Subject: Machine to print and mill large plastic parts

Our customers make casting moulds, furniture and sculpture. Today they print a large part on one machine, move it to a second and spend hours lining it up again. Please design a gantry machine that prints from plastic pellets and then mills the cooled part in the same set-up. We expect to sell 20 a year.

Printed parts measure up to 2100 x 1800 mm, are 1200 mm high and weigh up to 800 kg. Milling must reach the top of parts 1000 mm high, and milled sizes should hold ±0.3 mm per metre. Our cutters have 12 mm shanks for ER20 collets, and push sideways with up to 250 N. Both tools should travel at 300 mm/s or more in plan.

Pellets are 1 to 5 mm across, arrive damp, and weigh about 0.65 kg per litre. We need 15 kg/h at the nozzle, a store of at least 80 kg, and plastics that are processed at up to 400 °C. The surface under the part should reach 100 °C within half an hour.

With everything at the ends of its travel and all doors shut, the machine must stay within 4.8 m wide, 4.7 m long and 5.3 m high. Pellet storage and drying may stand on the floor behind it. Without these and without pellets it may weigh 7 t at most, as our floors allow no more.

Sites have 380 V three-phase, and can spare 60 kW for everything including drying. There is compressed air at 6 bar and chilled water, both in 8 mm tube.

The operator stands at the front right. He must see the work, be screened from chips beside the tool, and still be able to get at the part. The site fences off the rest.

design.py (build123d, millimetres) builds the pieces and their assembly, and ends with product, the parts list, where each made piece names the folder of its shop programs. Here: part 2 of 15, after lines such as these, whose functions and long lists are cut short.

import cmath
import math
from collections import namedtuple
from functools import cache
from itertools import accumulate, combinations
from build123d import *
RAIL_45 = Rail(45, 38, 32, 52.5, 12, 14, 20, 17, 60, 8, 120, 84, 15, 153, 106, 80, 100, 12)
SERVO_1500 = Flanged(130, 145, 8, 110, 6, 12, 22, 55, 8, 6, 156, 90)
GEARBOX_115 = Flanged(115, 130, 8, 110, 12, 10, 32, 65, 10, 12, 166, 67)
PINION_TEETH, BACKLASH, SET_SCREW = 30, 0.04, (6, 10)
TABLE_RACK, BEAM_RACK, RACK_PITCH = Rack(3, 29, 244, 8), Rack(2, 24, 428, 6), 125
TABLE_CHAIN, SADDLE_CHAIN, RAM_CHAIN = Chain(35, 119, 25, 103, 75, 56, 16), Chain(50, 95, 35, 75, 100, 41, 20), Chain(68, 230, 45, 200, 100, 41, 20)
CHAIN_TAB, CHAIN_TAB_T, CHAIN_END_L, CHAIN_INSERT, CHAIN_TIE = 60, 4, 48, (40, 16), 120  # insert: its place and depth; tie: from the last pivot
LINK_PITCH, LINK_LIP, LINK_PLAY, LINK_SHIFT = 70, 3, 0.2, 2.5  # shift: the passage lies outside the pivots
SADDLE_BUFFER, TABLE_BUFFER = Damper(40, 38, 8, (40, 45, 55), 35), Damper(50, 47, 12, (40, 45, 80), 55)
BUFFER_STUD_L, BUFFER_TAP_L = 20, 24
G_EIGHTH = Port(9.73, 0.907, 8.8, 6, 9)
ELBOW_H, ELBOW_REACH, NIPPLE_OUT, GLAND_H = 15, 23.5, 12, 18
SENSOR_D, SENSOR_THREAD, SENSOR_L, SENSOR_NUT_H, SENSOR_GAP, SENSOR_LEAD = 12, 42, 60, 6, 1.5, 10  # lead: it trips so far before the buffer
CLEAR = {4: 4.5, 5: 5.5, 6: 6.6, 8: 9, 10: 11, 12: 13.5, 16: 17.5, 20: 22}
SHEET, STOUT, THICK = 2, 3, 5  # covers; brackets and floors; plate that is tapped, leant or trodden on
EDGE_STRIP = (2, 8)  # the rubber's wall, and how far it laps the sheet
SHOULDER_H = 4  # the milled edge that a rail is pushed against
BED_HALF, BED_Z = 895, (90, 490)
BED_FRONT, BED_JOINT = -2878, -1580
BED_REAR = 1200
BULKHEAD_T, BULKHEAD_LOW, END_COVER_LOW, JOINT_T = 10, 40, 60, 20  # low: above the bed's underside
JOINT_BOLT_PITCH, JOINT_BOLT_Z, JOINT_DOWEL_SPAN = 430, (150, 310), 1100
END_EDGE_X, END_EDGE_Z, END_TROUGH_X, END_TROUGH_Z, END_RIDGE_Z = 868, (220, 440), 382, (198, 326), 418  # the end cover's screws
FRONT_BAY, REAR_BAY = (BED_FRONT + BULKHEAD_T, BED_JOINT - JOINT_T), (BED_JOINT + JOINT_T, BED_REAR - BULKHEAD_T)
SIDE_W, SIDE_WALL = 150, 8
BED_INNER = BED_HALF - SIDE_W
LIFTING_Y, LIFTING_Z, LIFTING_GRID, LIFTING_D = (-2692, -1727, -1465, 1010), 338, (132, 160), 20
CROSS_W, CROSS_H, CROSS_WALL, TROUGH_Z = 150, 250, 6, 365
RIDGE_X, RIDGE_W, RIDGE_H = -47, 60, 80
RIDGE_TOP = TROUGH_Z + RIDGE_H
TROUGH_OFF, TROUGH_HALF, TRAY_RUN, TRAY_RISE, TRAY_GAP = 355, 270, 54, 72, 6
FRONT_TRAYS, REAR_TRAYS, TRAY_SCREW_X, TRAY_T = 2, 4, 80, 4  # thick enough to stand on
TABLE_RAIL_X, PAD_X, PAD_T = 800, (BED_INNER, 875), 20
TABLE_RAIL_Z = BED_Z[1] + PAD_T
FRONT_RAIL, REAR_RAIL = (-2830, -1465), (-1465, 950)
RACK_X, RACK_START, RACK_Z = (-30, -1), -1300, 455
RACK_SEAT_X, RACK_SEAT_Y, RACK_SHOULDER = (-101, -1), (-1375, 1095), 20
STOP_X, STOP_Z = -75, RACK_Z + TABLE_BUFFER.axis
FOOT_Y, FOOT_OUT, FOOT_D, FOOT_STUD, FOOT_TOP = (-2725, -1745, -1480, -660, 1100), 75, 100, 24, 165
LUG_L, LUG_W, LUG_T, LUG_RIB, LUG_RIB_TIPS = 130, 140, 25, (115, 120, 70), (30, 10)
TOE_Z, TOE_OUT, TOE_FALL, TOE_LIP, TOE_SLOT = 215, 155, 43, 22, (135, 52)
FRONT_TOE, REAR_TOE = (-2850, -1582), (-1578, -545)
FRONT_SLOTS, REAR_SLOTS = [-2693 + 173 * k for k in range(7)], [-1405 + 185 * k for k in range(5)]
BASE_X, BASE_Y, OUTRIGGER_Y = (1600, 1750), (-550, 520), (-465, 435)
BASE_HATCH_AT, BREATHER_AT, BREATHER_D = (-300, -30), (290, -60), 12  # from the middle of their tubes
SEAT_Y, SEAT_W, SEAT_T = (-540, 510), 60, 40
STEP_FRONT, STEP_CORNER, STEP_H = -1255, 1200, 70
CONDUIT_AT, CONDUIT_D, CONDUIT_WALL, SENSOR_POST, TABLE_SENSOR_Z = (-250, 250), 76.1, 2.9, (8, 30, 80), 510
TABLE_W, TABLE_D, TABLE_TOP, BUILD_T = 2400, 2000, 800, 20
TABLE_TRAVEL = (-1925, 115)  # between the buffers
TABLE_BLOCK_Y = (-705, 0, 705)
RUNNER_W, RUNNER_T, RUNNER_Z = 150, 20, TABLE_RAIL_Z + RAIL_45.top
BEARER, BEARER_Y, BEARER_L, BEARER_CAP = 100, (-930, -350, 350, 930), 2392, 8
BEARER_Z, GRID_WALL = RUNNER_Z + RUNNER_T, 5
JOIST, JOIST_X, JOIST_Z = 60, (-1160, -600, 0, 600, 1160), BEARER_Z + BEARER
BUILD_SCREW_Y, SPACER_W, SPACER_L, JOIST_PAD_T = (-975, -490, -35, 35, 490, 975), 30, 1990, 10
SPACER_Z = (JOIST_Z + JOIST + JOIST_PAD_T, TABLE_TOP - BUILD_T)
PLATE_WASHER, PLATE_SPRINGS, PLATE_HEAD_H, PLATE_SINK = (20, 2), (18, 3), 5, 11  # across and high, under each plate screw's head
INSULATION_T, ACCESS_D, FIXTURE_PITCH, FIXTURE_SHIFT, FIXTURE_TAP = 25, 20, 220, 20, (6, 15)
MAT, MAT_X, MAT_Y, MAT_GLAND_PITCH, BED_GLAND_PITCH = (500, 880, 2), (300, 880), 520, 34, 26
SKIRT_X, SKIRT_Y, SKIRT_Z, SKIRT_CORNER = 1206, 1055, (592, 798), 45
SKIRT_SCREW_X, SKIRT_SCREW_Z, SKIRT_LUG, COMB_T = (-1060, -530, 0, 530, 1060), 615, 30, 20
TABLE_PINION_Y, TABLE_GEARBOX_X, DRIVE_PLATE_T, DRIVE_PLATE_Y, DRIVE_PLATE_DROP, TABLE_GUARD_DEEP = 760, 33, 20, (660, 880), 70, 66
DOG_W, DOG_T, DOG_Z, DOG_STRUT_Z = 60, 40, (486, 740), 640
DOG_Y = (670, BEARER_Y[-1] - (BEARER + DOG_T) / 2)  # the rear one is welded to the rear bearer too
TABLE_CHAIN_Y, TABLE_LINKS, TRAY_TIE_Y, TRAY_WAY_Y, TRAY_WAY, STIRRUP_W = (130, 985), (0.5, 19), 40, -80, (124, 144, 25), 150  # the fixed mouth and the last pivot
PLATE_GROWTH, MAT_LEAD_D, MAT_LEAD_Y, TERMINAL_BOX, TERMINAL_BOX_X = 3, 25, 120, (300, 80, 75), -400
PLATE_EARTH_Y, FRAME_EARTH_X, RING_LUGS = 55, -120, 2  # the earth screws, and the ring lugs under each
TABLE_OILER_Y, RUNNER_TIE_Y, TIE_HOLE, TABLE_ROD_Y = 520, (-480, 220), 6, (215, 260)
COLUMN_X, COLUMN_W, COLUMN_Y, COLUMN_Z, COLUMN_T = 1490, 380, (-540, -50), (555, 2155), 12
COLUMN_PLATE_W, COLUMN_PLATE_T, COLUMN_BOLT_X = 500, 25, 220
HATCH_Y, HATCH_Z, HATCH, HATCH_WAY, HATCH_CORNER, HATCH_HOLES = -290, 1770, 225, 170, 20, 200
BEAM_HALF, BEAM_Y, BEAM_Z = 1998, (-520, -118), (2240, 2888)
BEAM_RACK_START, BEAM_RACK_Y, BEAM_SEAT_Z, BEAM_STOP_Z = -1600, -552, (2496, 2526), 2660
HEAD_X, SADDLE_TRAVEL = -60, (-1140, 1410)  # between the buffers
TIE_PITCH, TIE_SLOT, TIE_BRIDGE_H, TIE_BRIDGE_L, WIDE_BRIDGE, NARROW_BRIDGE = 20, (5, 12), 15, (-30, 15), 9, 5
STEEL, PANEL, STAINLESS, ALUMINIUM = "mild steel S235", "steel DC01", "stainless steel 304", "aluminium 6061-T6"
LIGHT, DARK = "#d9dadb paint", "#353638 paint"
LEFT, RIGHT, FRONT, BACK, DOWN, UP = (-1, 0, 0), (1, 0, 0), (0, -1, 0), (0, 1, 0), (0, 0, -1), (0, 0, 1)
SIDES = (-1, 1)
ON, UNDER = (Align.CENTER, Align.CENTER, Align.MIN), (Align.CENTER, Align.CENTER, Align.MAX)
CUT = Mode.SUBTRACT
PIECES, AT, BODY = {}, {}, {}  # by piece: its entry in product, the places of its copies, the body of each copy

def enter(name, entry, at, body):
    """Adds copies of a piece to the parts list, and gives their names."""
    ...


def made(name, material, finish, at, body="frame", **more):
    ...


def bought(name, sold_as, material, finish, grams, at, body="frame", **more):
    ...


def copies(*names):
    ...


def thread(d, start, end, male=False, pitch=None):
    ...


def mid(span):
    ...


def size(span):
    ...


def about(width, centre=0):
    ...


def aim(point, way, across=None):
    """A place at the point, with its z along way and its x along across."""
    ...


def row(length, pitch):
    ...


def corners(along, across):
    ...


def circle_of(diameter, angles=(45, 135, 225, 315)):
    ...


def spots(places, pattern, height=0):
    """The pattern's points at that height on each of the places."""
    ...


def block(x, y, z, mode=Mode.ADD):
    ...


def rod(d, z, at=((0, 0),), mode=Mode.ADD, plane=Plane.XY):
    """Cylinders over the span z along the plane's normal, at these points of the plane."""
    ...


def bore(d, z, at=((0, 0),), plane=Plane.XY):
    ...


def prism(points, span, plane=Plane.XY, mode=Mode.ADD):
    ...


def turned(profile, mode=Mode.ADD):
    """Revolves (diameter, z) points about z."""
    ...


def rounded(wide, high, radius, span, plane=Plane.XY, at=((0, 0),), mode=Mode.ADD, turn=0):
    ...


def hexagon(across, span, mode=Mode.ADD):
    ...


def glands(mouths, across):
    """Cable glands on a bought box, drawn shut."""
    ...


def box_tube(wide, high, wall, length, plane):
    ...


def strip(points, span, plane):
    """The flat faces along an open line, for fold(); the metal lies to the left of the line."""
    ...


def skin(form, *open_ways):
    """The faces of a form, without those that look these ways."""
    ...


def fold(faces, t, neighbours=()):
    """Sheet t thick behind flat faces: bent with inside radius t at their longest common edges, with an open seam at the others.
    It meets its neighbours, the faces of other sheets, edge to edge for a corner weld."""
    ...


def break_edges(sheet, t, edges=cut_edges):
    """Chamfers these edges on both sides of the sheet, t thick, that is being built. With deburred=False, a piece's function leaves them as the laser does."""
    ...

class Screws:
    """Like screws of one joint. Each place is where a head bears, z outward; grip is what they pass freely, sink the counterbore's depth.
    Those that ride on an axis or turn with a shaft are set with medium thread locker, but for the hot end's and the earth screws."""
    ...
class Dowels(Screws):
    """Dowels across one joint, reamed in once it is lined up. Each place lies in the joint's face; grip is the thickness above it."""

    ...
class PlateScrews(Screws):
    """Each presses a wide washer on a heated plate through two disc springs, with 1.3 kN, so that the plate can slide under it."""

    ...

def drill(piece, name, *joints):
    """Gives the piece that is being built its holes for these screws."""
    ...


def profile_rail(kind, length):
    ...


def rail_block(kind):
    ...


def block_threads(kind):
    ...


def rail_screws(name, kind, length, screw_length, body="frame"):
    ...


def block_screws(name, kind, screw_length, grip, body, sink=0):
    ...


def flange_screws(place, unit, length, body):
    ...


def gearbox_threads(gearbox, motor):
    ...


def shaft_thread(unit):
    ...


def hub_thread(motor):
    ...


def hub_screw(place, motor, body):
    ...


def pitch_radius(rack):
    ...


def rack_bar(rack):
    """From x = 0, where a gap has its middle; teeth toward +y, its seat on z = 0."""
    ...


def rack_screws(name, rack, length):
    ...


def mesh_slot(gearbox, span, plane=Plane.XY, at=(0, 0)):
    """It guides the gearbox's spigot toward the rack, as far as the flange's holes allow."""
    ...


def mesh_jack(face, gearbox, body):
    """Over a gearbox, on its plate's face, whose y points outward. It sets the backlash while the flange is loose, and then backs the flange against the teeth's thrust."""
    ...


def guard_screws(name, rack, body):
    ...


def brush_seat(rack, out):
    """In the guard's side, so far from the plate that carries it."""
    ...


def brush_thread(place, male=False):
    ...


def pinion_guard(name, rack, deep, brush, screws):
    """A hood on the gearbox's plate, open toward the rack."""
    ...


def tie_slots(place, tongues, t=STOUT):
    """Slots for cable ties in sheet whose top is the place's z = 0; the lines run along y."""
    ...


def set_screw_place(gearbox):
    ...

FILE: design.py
def set_screw_thread(gearbox):
    return [thread(SET_SCREW[0], *[(set_screw_place(gearbox) * Pos(0, 0, z)).position for z in (0, -SET_SCREW[1])])]


def grub_screw(d, long):
    with BuildPart() as screw:
        rod(d, (-long, 0))
        with BuildSketch():
            RegularPolygon(d / 4, 6, major_radius=False)
        extrude(amount=-d / 2, mode=CUT)
    return screw.part


def make_set_screw():
    return grub_screw(*SET_SCREW)


def ring(outer, inner, high):
    with BuildPart() as part:
        Cylinder(outer / 2, high, align=ON)
        Hole(inner / 2)
    return part.part


def edge_strip(way, t):
    """A rubber channel round a cable way in sheet that lies on z = 0."""
    (wide, high, radius), (wall, lap) = way, EDGE_STRIP
    with BuildPart() as rubber:
        rounded(*way, (0, t))
        for lip in ((-wall, 0), (t, t + wall)):
            rounded(wide + 2 * lap, high + 2 * lap, radius + lap, lip)
        rounded(wide - 2 * wall, high - 2 * wall, radius - wall, (-wall, t + wall), mode=CUT)
    return rubber.part


def chain_holes(chain, lower):
    return [(-lower - CHAIN_TAB / 2, s * (chain.inner_w / 2 - 8)) for s in SIDES]


def chain_tab(chain, lower):
    """The fixed end's bracket."""
    block((-lower - CHAIN_TAB, -lower), about(chain.wide), (0, CHAIN_TAB_T))
    bore(CLEAR[6], (0, CHAIN_TAB_T), chain_holes(chain, lower))


def chain_passage(chain, span, flare=math.inf):
    """Its roof turns up at the flare, to meet the next link's when that is bent."""
    (start, end), (floor, roof) = span, about(chain.inner_h, -LINK_SHIFT)
    mouth = [(end, roof + (end - flare) * math.tan(math.radians(chain.bend))), (flare, roof)] if flare < end else [(end, roof)]
    prism([(start, floor), (end, floor), *mouth, (start, roof)], about(chain.inner_w), Plane.XZ, CUT)


def link_socket(chain, long):
    """A link's first part: two ears round the pivot at x = 0. The inside of the bend is toward +z."""
    round_d = chain.high - 2 * LINK_LIP
    with BuildPart() as socket:
        block((0, long), about(chain.wide), about(chain.high))
        rod(round_d - LINK_PLAY, about(chain.wide), plane=Plane.XZ)
        bore(round_d, about(mid((chain.wide, chain.inner_w))), plane=Plane.XZ)
        bore(chain.pin + LINK_PLAY, about(chain.wide), plane=Plane.XZ)
        chain_passage(chain, (0, long))
    return socket.part


def link_knuckle(chain, long):
    """A link's last part, up to the next pivot at x = 0. Its lip keeps the chain from bending back, and its shoulder stops the bend."""
    round_d, shoulder = chain.high - 2 * LINK_LIP, -math.ceil(chain.high / 2 * math.sin(math.radians(chain.bend)))
    with BuildPart() as knuckle:
        block((-long, -LINK_PLAY / 2), about(chain.wide), (-chain.high / 2, 0))
        block((-long, shoulder), about(chain.wide), (0, chain.high / 2))
        for side in SIDES:
            bore(round_d, (side * (mid((chain.wide, chain.inner_w)) / 2 - LINK_PLAY), side * chain.wide / 2), plane=Plane.XZ)
        rod(round_d - LINK_PLAY, about(mid((chain.wide, chain.inner_w)) - 2 * LINK_PLAY), plane=Plane.XZ)
        rod(chain.pin, about(chain.wide), plane=Plane.XZ)
        chain_passage(chain, (-long, chain.high / 2), -chain.inner_h / 3)
    return knuckle.part


def chain_link(chain):
    joint = LINK_PITCH / 2
    with BuildPart() as link:
        add([link_socket(chain, joint), Pos(LINK_PITCH, 0) * link_knuckle(chain, joint)])
    return link.part


def chain_inserts(chain):
    return [(CHAIN_INSERT[0], y) for y in about(mid((chain.wide, chain.inner_w)))]


def chain_start(chain, links):
    """The fixed end, with the links that never lift from their bed at z = 0."""
    with BuildPart() as start:
        add(Pos(0, 0, chain.high / 2) * link_knuckle(chain, links * LINK_PITCH))
        chain_tab(chain, links * LINK_PITCH)
    return start.part


def chain_end(chain):
    with BuildPart() as end:
        add(link_socket(chain, CHAIN_END_L))
        bore(5, (chain.high / 2 - CHAIN_INSERT[1], chain.high / 2), chain_inserts(chain))  # brass inserts
    return end.part


class LinkedChain:
    """An enclosed drag chain. It leaves its fixed mouth along that place's x, bends up, runs straight, and bends over into its end, which sits on the body at the seat."""

    def __init__(self, name, sold_as, link_grams, chain, links, mouth, seat, body):
        self.chain, (fixed, self.count), start = chain, links, mouth * Pos(links[0] * LINK_PITCH, 0)
        self.first, self.bodies = start * Pos(0, 0, chain.high / 2), ["frame", *[f"{name.lower()} link {k + 1}" for k in range(self.count)], body]
        x, _, z = (self.first.inverse() * Pos(seat)).position
        self.reach = complex(x, z + chain.high / 2)
        slopes = [*self.slopes(), 180]
        pivots = accumulate((cmath.rect(LINK_PITCH, math.radians(slope)) for slope in slopes), initial=0j)
        self.places = [self.first * Pos(pivot.real, 0, pivot.imag) * Rot(0, -slope, 0) for pivot, slope in zip(pivots, slopes)]
        plastic, inserts = ("pa6 glass filled", "#2c2c2d plastic"), [thread(5, (x, y, chain.high / 2), (x, y, chain.high / 2 - CHAIN_INSERT[1])) for x, y in chain_inserts(chain)]
        self.copies = [*bought(name, sold_as, *plastic, (fixed + 0.3) * link_grams, start), *bought(f"{name} link", sold_as, *plastic, link_grams, self.places[:-1], self.bodies[1:-1]),
                       *bought(f"{name} end", sold_as, *plastic, 0.6 * link_grams, self.places[-1], body, threads=inserts)]

    def slopes(self, shift=(0, 0, 0)):
        """Of the links, once the end has moved so far. The link at which the chain lifts, and the slope of its straight run, are found by Newton's method."""
        lie = lambda lift, run: [max(min(max((k - lift) * self.chain.bend, 0), run), 180 - (self.count - k - 0.5) * self.chain.bend) for k in range(self.count)]
        end = lambda lift, run: sum(cmath.rect(LINK_PITCH, math.radians(slope)) for slope in lie(lift, run))
        cross = lambda a, b: (a.conjugate() * b).imag
        goal, lift, run, nudge = self.reach + complex(self.first.x_axis.direction.dot(Vector(shift)), shift[2]), self.count / 4, 135, 1e-4
        for _ in range(20):
            here = end(lift, run)
            miss = (goal - here) / max(1, abs(goal - here) / (2 * self.chain.radius))
            by_lift, by_run = (end(lift + nudge, run) - here) / nudge, (end(lift, run + nudge) - here) / nudge
            lift, run = lift + cross(miss, by_run) / cross(by_lift, by_run), run + cross(by_lift, miss) / cross(by_lift, by_run)
        return lie(lift, run)

    def bends(self, shift=(0, 0, 0)):
        slopes = self.slopes(shift)
        return [after - before for before, after in zip([0, *slopes], slopes)]

    def end_screws(self):
        return Screws("Cap screw", 5, 16, STOUT, spots(self.places[-1:], chain_inserts(self.chain), self.chain.high / 2 + STOUT), self.bodies[-1])

    def pin(self, place):
        return {"at": list((place * Pos(0, mid((self.chain.wide, self.chain.inner_w)) / 2)).position), "axis": list(-place.y_axis.direction)}

    def hinges(self):
        return [{"name": moves, "type": "hinge", "on": on, "moves": moves, **self.pin(place), "range": [-bend, self.chain.bend - bend], "limp": True}
                for on, moves, place, bend in zip(self.bodies, self.bodies[1:], self.places, self.bends())]

    def loop(self):
        return {"between": self.bodies[-2:], **self.pin(self.places[-1])}

    def rolled(self, shift):
        """Its hinges' angles."""
        return {body: now - drawn for body, now, drawn in zip(self.bodies[1:], self.bends(shift), self.bends())}


def mirrored(part, plane=Plane.YZ):
    with BuildPart() as other:
        add(part)
        mirror(about=plane, mode=Mode.REPLACE)
    return other.part


def port_thread(place, male=False, kind=G_EIGHTH):
    return thread(kind.d, place.position, (place * Pos(0, 0, -(kind.long if male else kind.deep))).position, male, kind.pitch)


ELBOW_MOUTH = aim((ELBOW_REACH, 0, ELBOW_H), RIGHT)


def elbow(tube, needle=0):
    """A push-in elbow G1/8, seated on z = 0; needle: the height of a throttle's screw."""
    with BuildPart() as fitting:
        hexagon(13, (0, 5))
        rod(G_EIGHTH.d, (-G_EIGHTH.long, 0))
        rod(tube + 7, (5, ELBOW_H + tube))
        rod(5, (5, ELBOW_H + tube + needle))
        rod(tube + 5, (0, ELBOW_REACH), [(0, ELBOW_H)], plane=Plane.YZ)
        bore(tube - 2, (-G_EIGHTH.long, ELBOW_H + 3))
        bore(tube - 3, (0, 5), [(0, ELBOW_H)], Plane.YZ)
        bore(tube + 0.2, (5, ELBOW_REACH), [(0, ELBOW_H)], Plane.YZ)
    return fitting.part


def sensor(d, threaded, long):
    """A barrel sensor with an M12 plug; its face lies on z = 0 and looks up."""
    with BuildPart() as barrel:
        rod(d, (-threaded, 0))
        rod(10.5, (-long, 0))
        rod(11.8, (-long, 8 - long))  # the plug's thread M12 x 1, IEC 61076-2-101
        bore(8, (-long, 8 - long))
        rod(1, (1 - long, 8 - long), circle_of(5))
    return barrel.part


def thin_nut(d, across, high):
    with BuildPart() as nut:
        hexagon(across, (0, high))
        Hole(d / 2)
    return nut.part


def limit_sensors(places, nut_z, body="frame"):
    """Each is screwed through its holder and locked by a nut."""
    bought("Limit sensor", "inductive sensor M12, flush, 2 mm, PNP 24 V, plug M12", "nickel-plated brass", "nickel", 28, places, body,
           threads=[thread(SENSOR_D, (0, 0, 0), (0, 0, -SENSOR_THREAD), True, 1)])
    enter("Sensor nut", {"bought": "ISO4035 M12x1"}, spots(places, [(0, 0)], nut_z), body)
    return places


def seen_from(name, places):
    """The places as the first copy of that piece sees them."""
    return [AT[name][0].inverse() * place for place in places]


def sensor_holes(name, places):
    for place in seen_from(name, places):
        bore(SENSOR_D, (-SENSOR_L, 0), plane=Plane(place))


def make_limit_sensor():
    return sensor(SENSOR_D, SENSOR_THREAD, SENSOR_L)


def make_sensor_nut():
    return thin_nut(SENSOR_D, 18, SENSOR_NUT_H)


# ---------------------------------------------------------------- Bed: two welded ladders, bolted end to end
FRONT_TRAY_Y = [FRONT_BAY[0] + (k + 0.5) * size(FRONT_BAY) / FRONT_TRAYS for k in range(FRONT_TRAYS)]
REAR_TRAY_Y = [REAR_BAY[0] + (k + 0.5) * size(REAR_BAY) / REAR_TRAYS for k in range(REAR_TRAYS)]
LUGS = [aim((s * BED_HALF, y, BED_Z[0]), UP, (s, 0, 0)) for y in FOOT_Y for s in SIDES]
LUGS += [aim((s * mid(BASE_X), y + way * BULKHEAD_T, BED_Z[0]), UP, (0, way, 0)) for y, way in zip(BASE_Y, SIDES) for s in SIDES]
SEAT_X = [s * COLUMN_X + k * COLUMN_BOLT_X for s in SIDES for k in SIDES]
TABLE_STOPS = [aim((STOP_X, y + way * (DOG_T / 2 + TABLE_BUFFER.long) + end, STOP_Z), (0, -way, 0), DOWN) for y, end, way in zip(DOG_Y, TABLE_TRAVEL, SIDES)]
SADDLE_STOPS = [aim((HEAD_X + end + way * (DOG_W / 2 + SADDLE_BUFFER.long), BEAM_Y[0] - SADDLE_BUFFER.axis, BEAM_STOP_Z), (-way, 0, 0), BACK) for end, way in zip(SADDLE_TRAVEL, SIDES)]
TABLE_SENSOR_X, TABLE_SENSOR_Y = -JOIST / 2 - DOG_W - SENSOR_GAP, [y + end + way * (DOG_T / 2 - SENSOR_LEAD) for y, end, way in zip(DOG_Y, TABLE_TRAVEL, SIDES)]
TRAY_TIE = Pos(0, TRAY_TIE_Y - REAR_TRAY_Y[2], TRAY_T)
TABLE_GUIDE = "heavy profile rail and carriage roller 45, flanged, 3885 long in two lengths"
TABLE_RACK_SET = "rack and pinion set, module 3, 30 teeth, hardened and ground"

made("Front side beam", STEEL, LIGHT, [Pos(s * (BED_HALF - SIDE_W / 2), mid(FRONT_BAY), mid(BED_Z)) for s in SIDES])
made("Rear side beam", STEEL, LIGHT, [Pos(s * (BED_HALF - SIDE_W / 2), mid(REAR_BAY), mid(BED_Z)) for s in SIDES])
made("Cross tube", STEEL, LIGHT, [Pos(0, y, TROUGH_Z - CROSS_H / 2) for y in FRONT_TRAY_Y + REAR_TRAY_Y])
made("Bulkhead", STEEL, LIGHT, Pos(0, FRONT_BAY[0], BED_Z[0]))
made("Rear bulkhead", STEEL, LIGHT, Pos(0, BED_REAR, BED_Z[0]))
made("Front joint flange", STEEL, LIGHT, Pos(0, BED_JOINT, BED_Z[0]))
made("Rear joint flange", STEEL, LIGHT, Pos(0, REAR_BAY[0], BED_Z[0]))
made("Front ridge", STEEL, LIGHT, Pos(RIDGE_X, mid(FRONT_BAY), TROUGH_Z + RIDGE_H / 2))
made("Rear ridge", STEEL, LIGHT, Pos(RIDGE_X, mid(REAR_BAY), TROUGH_Z + RIDGE_H / 2))
made("Front rail pad", STEEL, LIGHT, Pos(TABLE_RAIL_X, mid((BED_FRONT, BED_JOINT)), TABLE_RAIL_Z))
made("Front datum pad", STEEL, LIGHT, Pos(-TABLE_RAIL_X, mid((BED_FRONT, BED_JOINT)), TABLE_RAIL_Z))
made("Rear rail pad", STEEL, LIGHT, Pos(TABLE_RAIL_X, mid((BED_JOINT, BED_REAR)), TABLE_RAIL_Z))
made("Rear datum pad", STEEL, LIGHT, Pos(-TABLE_RAIL_X, mid((BED_JOINT, BED_REAR)), TABLE_RAIL_Z))
made("Bed conduit", STEEL, LIGHT, [aim((s * BED_INNER, *CONDUIT_AT), (s, 0, 0)) for s in SIDES])
made("Sensor post", STEEL, LIGHT, [Pos(RACK_SEAT_X[0] - SENSOR_POST[0] / 2, y, RIDGE_TOP) for y in TABLE_SENSOR_Y],
     threads=[thread(SENSOR_D, *[(x, 0, TABLE_SENSOR_Z - RIDGE_TOP) for x in about(SENSOR_POST[0])], pitch=1)])
made("Table rack seat", STEEL, LIGHT, Pos(RACK_X[0], mid(RACK_SEAT_Y), RACK_Z))
made("Table stop block", STEEL, LIGHT, TABLE_STOPS)
made("Stop block", STEEL, LIGHT, SADDLE_STOPS)
made("Outrigger", STEEL, LIGHT, [aim((s * mid((BED_HALF, BASE_X[0])), y, mid(BED_Z)), UP, (s, 0, 0)) for s in SIDES for y in OUTRIGGER_Y])
made("Base tube", STEEL, LIGHT, Pos(-mid(BASE_X), mid(BASE_Y), mid(BED_Z)))
made("Hatch tube", STEEL, LIGHT, Pos(mid(BASE_X), mid(BASE_Y), mid(BED_Z)))
made("Base cap", STEEL, LIGHT, [aim((s * mid(BASE_X), y, mid(BED_Z)), (0, way, 0)) for s in SIDES for y, way in zip(BASE_Y, SIDES)])
made("Column seat", STEEL, LIGHT, [Pos(x, mid(SEAT_Y), BED_Z[1]) for x in SEAT_X])
made("Foot lug", STEEL, LIGHT, LUGS)
made("Lug rib", STEEL, LIGHT, spots(LUGS, [(0, 0)], LUG_T))
made("Front toe board right", STEEL, LIGHT, Pos(BED_HALF, FRONT_TOE[0], TOE_Z))
made("Front toe board left", STEEL, LIGHT, Pos(-BED_HALF, FRONT_TOE[0], TOE_Z))
made("Rear toe board right", STEEL, LIGHT, Pos(BED_HALF, REAR_TOE[0], TOE_Z))
made("Rear toe board left", STEEL, LIGHT, Pos(-BED_HALF, REAR_TOE[0], TOE_Z))
made("Step", STEEL, LIGHT, Pos(BED_HALF, STEP_FRONT, BED_Z[1]))
made("Front tray left", STEEL, LIGHT, [Pos(RIDGE_X - TROUGH_OFF, y, TROUGH_Z) for y in FRONT_TRAY_Y])
made("Front tray right", STEEL, LIGHT, [Pos(RIDGE_X + TROUGH_OFF, y, TROUGH_Z) for y in FRONT_TRAY_Y])
made("Rear tray left", STEEL, LIGHT, [Pos(RIDGE_X - TROUGH_OFF, y, TROUGH_Z) for y in REAR_TRAY_Y[:2] + REAR_TRAY_Y[3:]])
made("Cable tray", STEEL, LIGHT, Pos(RIDGE_X - TROUGH_OFF, REAR_TRAY_Y[2], TROUGH_Z))
made("Rear tray right", STEEL, LIGHT, [Pos(RIDGE_X + TROUGH_OFF, y, TROUGH_Z) for y in REAR_TRAY_Y])
made("Bed end cover", PANEL, LIGHT, Pos(0, BED_FRONT, BED_Z[0]))
bought("Tray edge strip", "EPDM edge strip for 4 mm sheet, 490 long", "rubber EPDM", "black rubber", 28, Pos(RIDGE_X - TROUGH_OFF, TRAY_WAY_Y, TROUGH_Z))
bought("Levelling foot", "steel levelling foot M24 x 120 with its lock nut, base 100, 2500 kg", "steel", "black paint", 1960, spots(LUGS, [(FOOT_OUT, 0)], -BED_Z[0]),
       threads=[thread(FOOT_STUD, (0, 0, 50), (0, 0, FOOT_TOP), True)])
bought("Front table rail", TABLE_GUIDE, "bearing steel", "ground steel", 13650, [aim((s * TABLE_RAIL_X, mid(FRONT_RAIL), TABLE_RAIL_Z), UP, BACK) for s in SIDES])
bought("Rear table rail", TABLE_GUIDE, "bearing steel", "ground steel", 25200, [aim((s * TABLE_RAIL_X, mid(REAR_RAIL), TABLE_RAIL_Z), UP, BACK) for s in SIDES])
bought("Table rack", TABLE_RACK_SET, "steel C45", "ground steel", 13200, aim((RACK_X[0], RACK_START, RACK_Z), RIGHT))
bought("Table buffer", "elastomer profile damper 50 x 47, stud M12, 270 J over 22", "TPE", "black rubber", 115, TABLE_STOPS, threads=[thread(TABLE_BUFFER.stud, (0, 0, 0), (0, 0, -BUFFER_STUD_L), True)])
bought("Buffer", "elastomer profile damper 40 x 38, stud M8, 130 J over 16", "TPE", "black rubber", 60, SADDLE_STOPS, threads=[thread(SADDLE_BUFFER.stud, (0, 0, 0), (0, 0, -BUFFER_STUD_L), True)])
TABLE_CHAIN_SEAT = (RIDGE_X - TROUGH_OFF, TABLE_CHAIN_Y[1], TROUGH_Z + TRAY_T + 2 * TABLE_CHAIN.radius)
TABLE_TRAIN = LinkedChain("Table chain", "enclosed drag chain 25 x 103 inside, R 75, pitch 70, travel 2040", 100, TABLE_CHAIN, TABLE_LINKS,
                          aim((RIDGE_X - TROUGH_OFF, TABLE_CHAIN_Y[0], TROUGH_Z + TRAY_T), UP, BACK), TABLE_CHAIN_SEAT, "table")

JOINT_BOLTS = Screws("Cap screw", 16, 40, JOINT_T, [aim((x, FRONT_BAY[1], z), FRONT) for x in row(2 * BED_HALF, JOINT_BOLT_PITCH) for z in JOINT_BOLT_Z])
JOINT_DOWELS = Dowels(JOINT_T, [aim((x, BED_JOINT, mid(JOINT_BOLT_Z)), FRONT) for x in about(JOINT_DOWEL_SPAN)])
TABLE_SENSORS = limit_sensors([aim((TABLE_SENSOR_X, y, TABLE_SENSOR_Z), RIGHT) for y in TABLE_SENSOR_Y], RACK_SEAT_X[0] - SENSOR_POST[0] - SENSOR_NUT_H - TABLE_SENSOR_X)
TRAYS = ("Front tray left", "Front tray right", "Rear tray left", "Cable tray", "Rear tray right")
TRAY_SCREWS = Screws("Button screw", 8, 12, TRAY_T, spots([at for name in TRAYS for at in AT[name]], [(TRAY_SCREW_X, 0)], TRAY_T))
END_COVER_HOLES = [(s * END_EDGE_X, z) for s in SIDES for z in END_EDGE_Z] + [(RIDGE_X + s * END_TROUGH_X, z) for s in SIDES for z in END_TROUGH_Z] + [(RIDGE_X, END_RIDGE_Z)]
BED_COVER_SCREWS = Screws("Button screw", 10, 12, SHEET, [aim((x, BED_FRONT - SHEET, z), FRONT) for x, z in END_COVER_HOLES])
FRONT_RAIL_SCREWS = rail_screws("Front table rail", RAIL_45, size(FRONT_RAIL), 40)
REAR_RAIL_SCREWS = rail_screws("Rear table rail", RAIL_45, size(REAR_RAIL), 40)
TABLE_RACK_SCREWS = rack_screws("Table rack", TABLE_RACK, 35)
TABLE_CHAIN_SCREWS = Screws("Cap screw", 6, 16, CHAIN_TAB_T + TRAY_T, spots(AT["Table chain"], chain_holes(TABLE_CHAIN, TABLE_LINKS[0] * LINK_PITCH), CHAIN_TAB_T))


def lifting_holes(bay):
    return [(y - mid(bay) + a, LIFTING_Z - mid(BED_Z) + b) for y in LIFTING_Y if bay[0] < y < bay[1] for a, b in corners(*LIFTING_GRID)]


def side_beam(bay):
    with BuildPart() as beam:
        box_tube(SIDE_W, size(BED_Z), SIDE_WALL, size(bay), Plane.XZ)
        bore(LIFTING_D, about(SIDE_W), lifting_holes(bay), Plane.YZ)  # for the through bolts of lifting brackets
    return beam.part


def make_front_side_beam():
    return side_beam(FRONT_BAY)


def make_rear_side_beam():
    with BuildPart() as beam:
        add(side_beam(REAR_BAY))
        bore(CONDUIT_D + 0.4, about(SIDE_W), [(CONDUIT_AT[0] - mid(REAR_BAY), CONDUIT_AT[1] - mid(BED_Z))], Plane.YZ)
    return beam.part


def make_bed_conduit():  # it leads the table's lines from a column into the bed
    return ring(CONDUIT_D, CONDUIT_D - 2 * CONDUIT_WALL, SIDE_W)


def make_sensor_post():
    with BuildPart() as post:
        Box(*SENSOR_POST, align=ON)
        sensor_holes("Sensor post", TABLE_SENSORS[:1])
    return post.part


def make_cross_tube():
    with BuildPart() as tube:
        box_tube(CROSS_W, CROSS_H, CROSS_WALL, 2 * BED_INNER, Plane.YZ)
        drill(tube, "Cross tube", TRAY_SCREWS, TABLE_CHAIN_SCREWS)
    return tube.part


def bed_section(low):
    """Across the bed, from its underside: two troughs beside the ridge."""
    top, floor, ridge = size(BED_Z), TROUGH_Z + TRAY_T - BED_Z[0], RIDGE_TOP - BED_Z[0]
    half = [(RIDGE_W / 2, ridge), (TROUGH_OFF - TROUGH_HALF, floor), (TROUGH_OFF + TROUGH_HALF, floor), (TROUGH_OFF + TROUGH_HALF + 80, top - 15)]
    troughs = [(RIDGE_X + x, z) for x, z in half[::-1]] + [(RIDGE_X - x, z) for x, z in half]
    return [(-BED_HALF, low), (BED_HALF, low), (BED_HALF, top - 3), (BED_INNER, top - 3), *troughs, (-BED_INNER - 15, top - 3), (-BED_HALF, top - 3)]


def joint_flange(name, deburred):
    with BuildPart() as plate:
        prism(bed_section(0), (0, JOINT_T), Plane.XZ)
        drill(plate, name, JOINT_BOLTS, JOINT_DOWELS)
        if deburred:
            break_edges(plate, JOINT_T)
    return plate.part


def make_rear_bulkhead(deburred=True):
    with BuildPart() as plate:
        prism(bed_section(0), (0, BULKHEAD_T), Plane.XZ)
        block(about(2 * BED_INNER), (-BULKHEAD_T, 0), (0, BULKHEAD_LOW), CUT)  # its ends close the side beams
        if deburred:
            break_edges(plate, BULKHEAD_T)
    return plate.part


def make_bulkhead(deburred=True):
    with BuildPart() as plate:
        add(make_rear_bulkhead(deburred))
        drill(plate, "Bulkhead", BED_COVER_SCREWS)
    return plate.part


def make_front_joint_flange(deburred=True):
    return joint_flange("Front joint flange", deburred)


def make_rear_joint_flange(deburred=True):
    return joint_flange("Rear joint flange", deburred)


def make_bed_end_cover(deburred=True):
    with BuildPart() as cover:
        prism(bed_section(END_COVER_LOW), (0, SHEET), Plane.XZ)
        drill(cover, "Bed end cover", BED_COVER_SCREWS)
        if deburred:
            break_edges(cover, SHEET)
    return cover.part


def ridge(bay):
    with BuildPart() as tube:
        box_tube(RIDGE_W, RIDGE_H, CROSS_WALL, size(bay), Plane.XZ)
    return tube.part


def make_front_ridge():
    return ridge(FRONT_BAY)


def make_rear_ridge():
    return ridge(REAR_BAY)


def rail_pad(name, length, side=1):  # rail bed 45, holes at half pitch for a roller rail
    """The left rail lies against a shoulder; the right one is set parallel to it."""
    outer, inner = side * (PAD_X[1] - TABLE_RAIL_X), side * (PAD_X[0] - TABLE_RAIL_X)
    with BuildPart() as pad:
        block((inner, outer), about(length), (-PAD_T, 0))
        if side < 0:
            block((RAIL_45.wide / 2, inner), about(length), (0, SHOULDER_H))
        drill(pad, name, FRONT_RAIL_SCREWS, REAR_RAIL_SCREWS)
    return pad.part


def make_front_rail_pad():
    return rail_pad("Front rail pad", BED_JOINT - BED_FRONT)


def make_rear_rail_pad():
    return rail_pad("Rear rail pad", BED_REAR - BED_JOINT)


def make_front_datum_pad():
    return rail_pad("Front datum pad", BED_JOINT - BED_FRONT, -1)


def make_rear_datum_pad():
    return rail_pad("Rear datum pad", BED_REAR - BED_JOINT, -1)


def make_table_rack_seat():
    with BuildPart() as seat:
        block([x - RACK_X[0] for x in RACK_SEAT_X], about(size(RACK_SEAT_Y)), (RIDGE_TOP - RACK_Z, 0))
        block((-RACK_SHOULDER, 0), about(size(RACK_SEAT_Y)), (0, RACK_SHOULDER))
        drill(seat, "Table rack seat", TABLE_RACK_SCREWS)
    return seat.part


def stop_block(kind):
    wide, long, high = kind.block
    with BuildPart() as stop:
        block((kind.axis - high, kind.axis), about(wide), (-long, 0))
        Hole(kind.stud / 2, BUFFER_TAP_L)
    return stop.part


def make_table_stop_block():
    return stop_block(TABLE_BUFFER)


def make_stop_block():  # on the beam
    return stop_block(SADDLE_BUFFER)


def make_outrigger():
    with BuildPart() as tube:
        box_tube(SIDE_W, size(BED_Z), SIDE_WALL, BASE_X[0] - BED_HALF, Plane.YZ)
        bore(BREATHER_D, (0, SIDE_W), [BREATHER_AT], Plane.XZ)  # lets the air out in welding and stress relief
    return tube.part


def make_base_tube():
    with BuildPart() as tube:
        box_tube(SIDE_W, size(BED_Z), SIDE_WALL, size(BASE_Y), Plane.XZ)
    return tube.part


def make_hatch_tube():
    with BuildPart() as tube:
        add(make_base_tube())
        rounded(HATCH_WAY, HATCH_WAY, HATCH_CORNER, (0, SIDE_W), Plane.YZ, [BASE_HATCH_AT], CUT)
        drill(tube, "Hatch tube", HATCH_SCREWS)
    return tube.part


def make_base_cap(deburred=True):
    with BuildPart() as cap:
        rounded(SIDE_W, size(BED_Z), 4, (0, BULKHEAD_T))
        if deburred:
            break_edges(cap, BULKHEAD_T)
    return cap.part


def make_column_seat():
    with BuildPart() as seat:
        Box(SEAT_W, size(SEAT_Y), SEAT_T, align=ON)
        drill(seat, "Column seat", COLUMN_BOLTS, COLUMN_DOWELS)
    return seat.part


def make_foot_lug(deburred=True):
    with BuildPart() as lug:
        block((0, LUG_L), about(LUG_W), (0, LUG_T))
        fillet(lug.edges().filter_by(Axis.Z).group_by(Axis.X)[-1], 10)
        bore(FOOT_STUD, (0, LUG_T), [(FOOT_OUT, 0)])  # foot M24
        if deburred:
            break_edges(lug, LUG_T)
    return lug.part


def rib(long, high, thick):
    """A triangular rib with blunt tips, in the corner between x and z."""
    with BuildPart() as plate:
        prism([(0, 0), (long, 0), (long, thick), (thick, high), (0, high)], about(thick), Plane.XZ)
    return plate.part


def make_lug_rib(deburred=True):
    """Both of a lug's gussets, folded from one blank."""
    (long, wide, high), (top, toe) = LUG_RIB, LUG_RIB_TIPS
    with BuildPart() as form:
        prism([(0, 0), (long, 0), (long, toe), (top, high), (0, high)], about(wide), Plane.XZ)
    with BuildPart() as gussets:
        fold([form.faces().sort_by(Axis.X)[0], *form.faces().filter_by(Axis.Y)], THICK)
        if deburred:
            break_edges(gussets, THICK)
    return gussets.part


def toe_board(span, slots, nose, deburred):
    heel = THICK * TOE_FALL / math.hypot(TOE_OUT, TOE_FALL) + 0.02  # its lower edge meets the side beam
    with BuildPart() as board:
        fold(strip([(TOE_OUT, -TOE_FALL - TOE_LIP), (TOE_OUT, -TOE_FALL), (heel, 0)], (-size(span), 0), Plane.XZ), THICK)
        tread = Plane((heel, 0, 0), x_dir=(TOE_OUT - heel, 0, -TOE_FALL), z_dir=(TOE_FALL, 0, TOE_OUT - heel))
        rounded(*TOE_SLOT, 15, about(20), tread, [(82, y - span[0]) for y in slots], CUT, turn=-45)
        if nose:
            prism([(95, 0), (175, 0), (175, 130), (150, 130)], (-30, 10), tread, CUT)
        if deburred:
            break_edges(board, THICK)
    return board.part


def make_front_toe_board_right(deburred=True):
    return toe_board(FRONT_TOE, FRONT_SLOTS, True, deburred)


def make_front_toe_board_left(deburred=True):
    return mirrored(make_front_toe_board_right(deburred))


def make_rear_toe_board_right(deburred=True):
    return toe_board(REAR_TOE, REAR_SLOTS, False, deburred)


def make_rear_toe_board_left(deburred=True):
    return mirrored(make_rear_toe_board_right(deburred))


def make_step(deburred=True):
    wide, deep = BASE_X[0] - BED_HALF - 5, SEAT_Y[0] - STEP_FRONT
    with BuildPart() as form:
        prism([(0, 0), (STEP_CORNER - BED_HALF, 0), (wide, deep - 60), (wide, deep), (0, deep)], (-STEP_H, 0))
    with BuildPart() as step:
        fold(skin(form, LEFT, BACK, DOWN), THICK)
        if deburred:
            break_edges(step, THICK)
    return step.part


def tray(name, length, side, deburred):
    """A trough with a ledge toward the side beam."""
    brim, wall = TROUGH_HALF + TRAY_RUN, BED_INNER - side * RIDGE_X - TROUGH_OFF - 1
    line = [(-brim, TRAY_RISE), (-TROUGH_HALF, 0), (TROUGH_HALF, 0), (brim, TRAY_RISE), (wall, TRAY_RISE)]
    with BuildPart() as sheet:
        fold(strip([(side * x, z) for x, z in line][::side], about(round(length) - TRAY_GAP), Plane.XZ), TRAY_T)
        drill(sheet, name, TRAY_SCREWS, TABLE_CHAIN_SCREWS)
        if deburred:
            break_edges(sheet, TRAY_T)
    return sheet.part


def make_front_tray_left(deburred=True):
    return tray("Front tray left", size(FRONT_BAY) / FRONT_TRAYS, -1, deburred)


def make_front_tray_right(deburred=True):
    return tray("Front tray right", size(FRONT_BAY) / FRONT_TRAYS, 1, deburred)


def make_rear_tray_left(deburred=True):
    return tray("Rear tray left", size(REAR_BAY) / REAR_TRAYS, -1, deburred)


def make_cable_tray(deburred=True):
    with BuildPart() as sheet:
        add(tray("Cable tray", size(REAR_BAY) / REAR_TRAYS, -1, deburred=False))
        rounded(*TRAY_WAY, (0, TRAY_T), at=[(0, TRAY_WAY_Y - REAR_TRAY_Y[2])], mode=CUT)
        tie_slots(TRAY_TIE, 5, TRAY_T)
        if deburred:
            break_edges(sheet, TRAY_T)
    return sheet.part


def make_tray_edge_strip():
    return edge_strip(TRAY_WAY, TRAY_T)

def make_rear_tray_right(deburred=True):
    return tray("Rear tray right", size(REAR_BAY) / REAR_TRAYS, 1, deburred)


def make_levelling_foot():
    with BuildPart() as foot:
        turned([(0, 0), (FOOT_D, 0), (FOOT_D, 22), (50, 40), (36, 50), (FOOT_STUD, 50), (FOOT_STUD, FOOT_TOP), (0, FOOT_TOP)])
        fillet(foot.edges().filter_by(GeomType.CIRCLE).sort_by(SortBy.RADIUS)[-2:], 5)
        hexagon(36, (BED_Z[0] - FOOT_STUD / 2, BED_Z[0]))  # its lock nut ISO 4035, run up under the lug
    return foot.part


def make_front_table_rail():
    return profile_rail(RAIL_45, size(FRONT_RAIL))


def make_rear_table_rail():
    return profile_rail(RAIL_45, size(REAR_RAIL))


def make_table_rack():
    return rack_bar(TABLE_RACK)


def damper(kind):
    with BuildPart() as buffer:
        rod(kind.d, (0, kind.long))
        fillet(buffer.edges().sort_by(Axis.Z)[-1], 8)
        rod(kind.stud, (-BUFFER_STUD_L, 0))
    return buffer.part


def make_table_buffer():
    return damper(TABLE_BUFFER)


def make_buffer():  # the saddle's
    return damper(SADDLE_BUFFER)


def make_table_chain():
    return chain_start(TABLE_CHAIN, TABLE_LINKS[0])


def make_table_chain_link():
    return chain_link(TABLE_CHAIN)


def make_table_chain_end():
    return chain_end(TABLE_CHAIN)


# ---------------------------------------------------------------- Table: a welded grid under two heated plates, with its own drive
TABLE_PINION_Z = RACK_Z + TABLE_RACK.side - TABLE_RACK.module + pitch_radius(TABLE_RACK)
TABLE_GEARBOX = aim((TABLE_GEARBOX_X, TABLE_PINION_Y, TABLE_PINION_Z), LEFT, FRONT)
TABLE_MOTOR = TABLE_GEARBOX * Pos(0, 0, -GEARBOX_115.long) * Rot(0, 0, -90)
HALVES = [Rot(0, 0, turn) * Pos(0, TABLE_D / 4, 0) for turn in (180, 0)]
SKIRT_LUG_L = SKIRT_Y - SHEET - BEARER_Y[-1] - BEARER / 2
TABLE_TIE = Pos(0, -CHAIN_TIE)
TABLE_BRUSH = brush_seat(TABLE_RACK, TABLE_GEARBOX_X - DRIVE_PLATE_T - mid(RACK_X))
TABLE_REDUCER = "planetary servo gearbox 115, ratio 20, 3 arcmin, 290 N m, keyed input bore 22"
TABLE_SERVO = "AC servo motor 130 flange, 1.5 kW, 2000 rpm"

bought("Table block", TABLE_GUIDE, "bearing steel", "ground steel", 3430, [aim((s * TABLE_RAIL_X, y, TABLE_RAIL_Z), UP, BACK if y < TABLE_OILER_Y else FRONT) for s in SIDES for y in TABLE_BLOCK_Y],
       "table", threads=block_threads(RAIL_45))
made("Table runner", STEEL, DARK, [Pos(s * TABLE_RAIL_X, 0, RUNNER_Z) for s in SIDES], "table")
made("Table bearer", STEEL, DARK, [Pos(0, y, BEARER_Z + BEARER / 2) for y in BEARER_Y], "table")
made("Bearer cap", STEEL, DARK, [aim((s * BEARER_L / 2, y, BEARER_Z + BEARER / 2), (s, 0, 0), (0, s, 0)) for y in BEARER_Y for s in SIDES], "table")
made("Table joist", STEEL, DARK, [Pos(x, 0, JOIST_Z + JOIST / 2) for x in JOIST_X], "table")
made("Joist pad", STEEL, DARK, [Pos(x, 0, SPACER_Z[0]) for x in JOIST_X], "table")
made("Skirt comb", STEEL, DARK, [aim((0, s * (SKIRT_Y - SHEET), SKIRT_SCREW_Z), (0, s, 0)) for s in SIDES], "table")
made("Table drive plate", STEEL, DARK, Pos(TABLE_GEARBOX.position), "table")
mesh_jack(aim(TABLE_GEARBOX.position, UP, FRONT), GEARBOX_115, "table")
made("Table dog", STEEL, DARK, [Pos(-(JOIST + DOG_W) / 2, y, DOG_Z[0]) for y in DOG_Y], "table")
made("Dog strut", STEEL, DARK, Pos(-(JOIST + DOG_W) / 2, mid(DOG_Y), DOG_STRUT_Z), "table")
made("Table chain bracket", STEEL, DARK, Pos(TABLE_CHAIN_SEAT), "table")
made("Table pinion guard", PANEL, DARK, aim(TABLE_GEARBOX.position - (DRIVE_PLATE_T, 0, 0), LEFT, FRONT), "table", threads=[brush_thread(TABLE_BRUSH)])
made("Plate spacer", "phenolic laminate", "#7a4a26 plastic", list(AT["Joist pad"]), "table")
for board, middle in zip(("Inner insulation board", "Outer insulation board"), MAT_X):
    made(board, "ceramic fibre board", "#ece8df plastic", [Rot(0, 0, turn) * Pos(middle, 0, JOIST_Z + JOIST) for turn in (180, 0)], "table")
made("Build plate", "aluminium tooling plate", "aluminium", [Pos(0, 0, SPACER_Z[1]) * half for half in HALVES], "table")
made("End skirt", PANEL, DARK, [Rot(0, 0, turn) * Pos(0, SKIRT_Y, SKIRT_Z[0]) for turn in (180, 0)], "table")
made("Side skirt", PANEL, DARK, [Rot(0, 0, turn) * Pos(SKIRT_X, 0, SKIRT_Z[0]) for turn in (180, 0)], "table")
bought("Inner heater mat", "silicone heater mat 500 x 880, 380 V 3000 W, with thermocouple and thermostat", "silicone", "#b5482a rubber", 1300,
       [Pos(a * MAT_X[0], b * MAT_Y, SPACER_Z[1] - MAT[2] / 2) for b in SIDES for a in SIDES], "table")
bought("Outer heater mat", "silicone heater mat 500 x 880 with window, 380 V 3000 W, with thermocouple and thermostat", "silicone", "#b5482a rubber", 1250,
       [aim((a * MAT_X[1], b * MAT_Y, SPACER_Z[1] - MAT[2] / 2), (0, 0, a * b), (a, 0, 0)) for b in SIDES for a in SIDES], "table")
bought("Table gearbox", TABLE_REDUCER, "steel and aluminium", "grey paint", 7605, TABLE_MOTOR * Pos(0, 0, GEARBOX_115.long), "table", threads=gearbox_threads(GEARBOX_115, SERVO_1500))
bought("Table gearbox shaft", TABLE_REDUCER, "alloy steel 42CrMo4", "steel", 810, TABLE_GEARBOX, "table pinion", threads=shaft_thread(GEARBOX_115))
bought("Table gearbox hub", TABLE_REDUCER, "steel", "steel", 950, TABLE_MOTOR, "table rotor", threads=hub_thread(SERVO_1500))
bought("Table motor", TABLE_SERVO, "aluminium and steel", "black paint", 5829, TABLE_MOTOR, "table")
bought("Table motor shaft", TABLE_SERVO, "steel C45", "steel", 690, TABLE_MOTOR, "table rotor", threads=shaft_thread(SERVO_1500))
bought("Table pinion", TABLE_RACK_SET, "case-hardening steel 16MnCr5", "ground steel", 1650, TABLE_GEARBOX, "table pinion", threads=set_screw_thread(GEARBOX_115))
enter("Set screw", {"bought": "ISO4026 M6x10", "finish": "blackened steel"}, TABLE_GEARBOX * set_screw_place(GEARBOX_115), "table pinion")
bought("Table pinion washer", "large washer ISO 7093 M12", "steel", "zinc steel", 22, TABLE_GEARBOX * Pos(0, 0, GEARBOX_115.shaft_l), "table pinion")
bought("Mat terminal box", "aluminium terminal box 300 x 80 x 75, IP65, with terminals for eight heater mats and fifteen cable glands", "aluminium", "grey paint", 1900,
       aim((TERMINAL_BOX_X, BEARER_Y[2] + BEARER / 2, BEARER_Z + BEARER / 2), BACK, LEFT), "table")

TABLE_BLOCK_SCREWS = block_screws("Table block", RAIL_45, 35, RUNNER_T, "table")
BUILD_SCREWS = PlateScrews(TABLE_TOP - PLATE_SINK - SPACER_Z[0], [Pos(x, y, TABLE_TOP - PLATE_SINK) for x in JOIST_X for y in BUILD_SCREW_Y])
TABLE_GUARD_SCREWS = guard_screws("Table pinion guard", TABLE_RACK, "table")
TERMINAL_BOX_HOLES = [(x, 0) for x in about(TERMINAL_BOX[0] + 22)]
MAT_GLANDS = [aim((x, TERMINAL_BOX[1] / 2 + GLAND_H, TERMINAL_BOX[2] / 2), BACK) for x in row(8 * MAT_GLAND_PITCH, MAT_GLAND_PITCH)]
BED_GLANDS = [aim((x, -15, TERMINAL_BOX[2] + GLAND_H), UP) for x in row(6 * BED_GLAND_PITCH, BED_GLAND_PITCH)]
EARTH_GLAND = aim((-TERMINAL_BOX[0] / 2 - GLAND_H, 24, 55), LEFT)
TABLE_END_SCREWS = TABLE_TRAIN.end_screws()
TERMINAL_BOX_SCREWS = Screws("Button screw", 5, 8, STOUT, spots(AT["Mat terminal box"], TERMINAL_BOX_HOLES, STOUT), "table")
TABLE_EARTHS = {"Table bearer-3": aim((FRAME_EARTH_X, BEARER_Y[2] + BEARER / 2, BEARER_Z + BEARER / 2), BACK, UP),  # x: the way that the wire leaves
                **{plate: aim((-MAT_X[0], s * PLATE_EARTH_Y, SPACER_Z[1]), DOWN, (0, -s, 0)) for plate, s in zip(copies("Build plate"), SIDES)}}
TABLE_EARTH_SCREWS = Screws("Button screw", 5, 10, RING_LUGS, spots(TABLE_EARTHS.values(), [(0, 0)], RING_LUGS), "table")
END_SKIRT_SCREWS = Screws("Button screw", 8, 16, SHEET, spots(AT["Skirt comb"], [(x, 0) for x in SKIRT_SCREW_X], SHEET), "table")
SIDE_SKIRT_SCREWS = Screws("Button screw", 8, 12, SHEET, [aim((s * SKIRT_X, y, SKIRT_SCREW_Z), (s, 0, 0)) for s in SIDES for y in BEARER_Y], "table")
TABLE_GEARBOX_SCREWS = flange_screws(TABLE_GEARBOX, GEARBOX_115, 25, "table")
TABLE_HUB_SCREW = hub_screw(TABLE_MOTOR, SERVO_1500, "table rotor")
TABLE_MOTOR_SCREWS = flange_screws(TABLE_MOTOR, SERVO_1500, 25, "table")
TABLE_PINION_SCREW = Screws("Cap screw", 12, 25, 3, spots(AT["Table pinion washer"], [(0, 0)], 3), "table pinion")
FIXTURE_HOLES = [(x, y + FIXTURE_SHIFT) for x in row(11 * FIXTURE_PITCH, FIXTURE_PITCH) for y in row(TABLE_D / 2, FIXTURE_PITCH)]
ACCESS_HOLES = [(p.position.X, p.position.Y - TABLE_D / 4) for p in TABLE_BLOCK_SCREWS.places if p.position.Y > 0]  # over the blocks' screws
PLATE_DATUM = (0, BUILD_SCREW_Y[-2] - TABLE_D / 4)
PLATE_SLOT_PLACES = [Pos(x, y) * Rot(0, 0, math.degrees(math.atan2(y - PLATE_DATUM[1], x)))
                     for x in JOIST_X for y in (y - TABLE_D / 4 for y in BUILD_SCREW_Y if y > 0) if (x, y) != PLATE_DATUM]
PLATE_SLOTS = ((CLEAR[BUILD_SCREWS.d], 0), (BUILD_SCREWS.sink_d, BUILD_T - BUILD_SCREWS.sink))  # width, floor
RUNNER_TIE_HOLES = [(x, y) for x in about(RUNNER_W - 3 * TIE_HOLE) for y in RUNNER_TIE_Y]


def make_table_block():
    return rail_block(RAIL_45)


def make_table_runner():  # flange block 45 table
    with BuildPart() as runner:
        Box(RUNNER_W, 2 * BEARER_Y[-1] + BEARER, RUNNER_T, align=ON)
        bore(TIE_HOLE, (0, RUNNER_T), RUNNER_TIE_HOLES)  # the oil lines are tied to its edge
        drill(runner, "Table runner", TABLE_BLOCK_SCREWS, TABLE_OILER_SCREWS)
    return runner.part


def make_table_bearer():
    with BuildPart() as tube:
        box_tube(BEARER, BEARER, GRID_WALL, BEARER_L, Plane.YZ)
        drill(tube, "Table bearer", TERMINAL_BOX_SCREWS, TABLE_EARTH_SCREWS)
    return tube.part


def make_bearer_cap():
    with BuildPart() as cap:
        rounded(BEARER - 4, BEARER - 4, 8, (0, BEARER_CAP))
        drill(cap, "Bearer cap", SIDE_SKIRT_SCREWS)
    return cap.part


def make_table_joist():
    with BuildPart() as tube:
        box_tube(JOIST, JOIST, GRID_WALL, TABLE_D, Plane.XZ)
        bore(CLEAR[BUILD_SCREWS.d], (0, JOIST), [(0, y) for y in BUILD_SCREW_Y])  # the pad's drill and tap run out here
    return tube.part


def make_joist_pad():  # milled parallel to the runners once the table is welded
    with BuildPart() as pad:
        Box(SPACER_W, SPACER_L, JOIST_PAD_T, align=UNDER)
        drill(pad, "Joist pad", BUILD_SCREWS)
    return pad.part


def make_skirt_comb():
    """Its back is welded along an outer bearer; the end skirt is screwed to its lugs."""
    with BuildPart() as comb:
        block(about(2 * SKIRT_SCREW_X[-1] + SKIRT_LUG), about(COMB_T), (-SKIRT_LUG_L, COMB_T - SKIRT_LUG_L))
        with Locations([(x, 0) for x in SKIRT_SCREW_X]):
            Box(SKIRT_LUG, COMB_T, SKIRT_LUG_L, align=UNDER)
        drill(comb, "Skirt comb", END_SKIRT_SCREWS)
    return comb.part


def make_table_drive_plate():  # planetary square 115 mount
    with BuildPart() as plate:
        block((-DRIVE_PLATE_T, 0), [y - TABLE_PINION_Y for y in DRIVE_PLATE_Y], (-DRIVE_PLATE_DROP, JOIST_Z - TABLE_PINION_Z))
        mesh_slot(GEARBOX_115, (-DRIVE_PLATE_T, 0), Plane.YZ)
        drill(plate, "Table drive plate", TABLE_GEARBOX_SCREWS, TABLE_GUARD_SCREWS)
    return plate.part


def make_table_dog():
    with BuildPart() as dog:
        Box(DOG_W, DOG_T, size(DOG_Z), align=ON)
    return dog.part


def make_dog_strut():  # it props the front dog on the rear one
    with BuildPart() as strut:
        Box(DOG_W, size(DOG_Y) - DOG_T, DOG_T)
    return strut.part


def make_table_chain_bracket():
    """A stirrup under the rear bearer. It carries the chain's end, and the lines are tied to it."""
    (left, right), high = about(STIRRUP_W), BEARER_Z - TABLE_CHAIN_SEAT[2]
    with BuildPart() as bracket:
        fold(strip([(right, high), (right, 0), (left, 0), (left, high)], (CHAIN_END_L / 2, CHAIN_TIE + TIE_BRIDGE_L[1]), Plane.XZ), STOUT)
        tie_slots(TABLE_TIE, 5)
        drill(bracket, "Table chain bracket", TABLE_END_SCREWS)
    return bracket.part


def make_table_pinion_guard():
    return pinion_guard("Table pinion guard", TABLE_RACK, TABLE_GUARD_DEEP, TABLE_BRUSH, TABLE_GUARD_SCREWS)


def make_mat_terminal_box():
    wide, high, deep = TERMINAL_BOX
    with BuildPart() as box:
        rounded(wide, high, 5, (0, deep))
        rounded(wide + 44, 30, 5, (0, STOUT))
        bore(CLEAR[TERMINAL_BOX_SCREWS.d], (0, STOUT), TERMINAL_BOX_HOLES)
        glands([*MAT_GLANDS, EARTH_GLAND], 16)
        glands(BED_GLANDS, 20)
    return box.part


def make_plate_spacer():  # it keeps the plates' heat from the frame
    with BuildPart() as spacer:
        Box(SPACER_W, SPACER_L, size(SPACER_Z), align=ON)
        drill(spacer, "Plate spacer", BUILD_SCREWS)
    return spacer.part
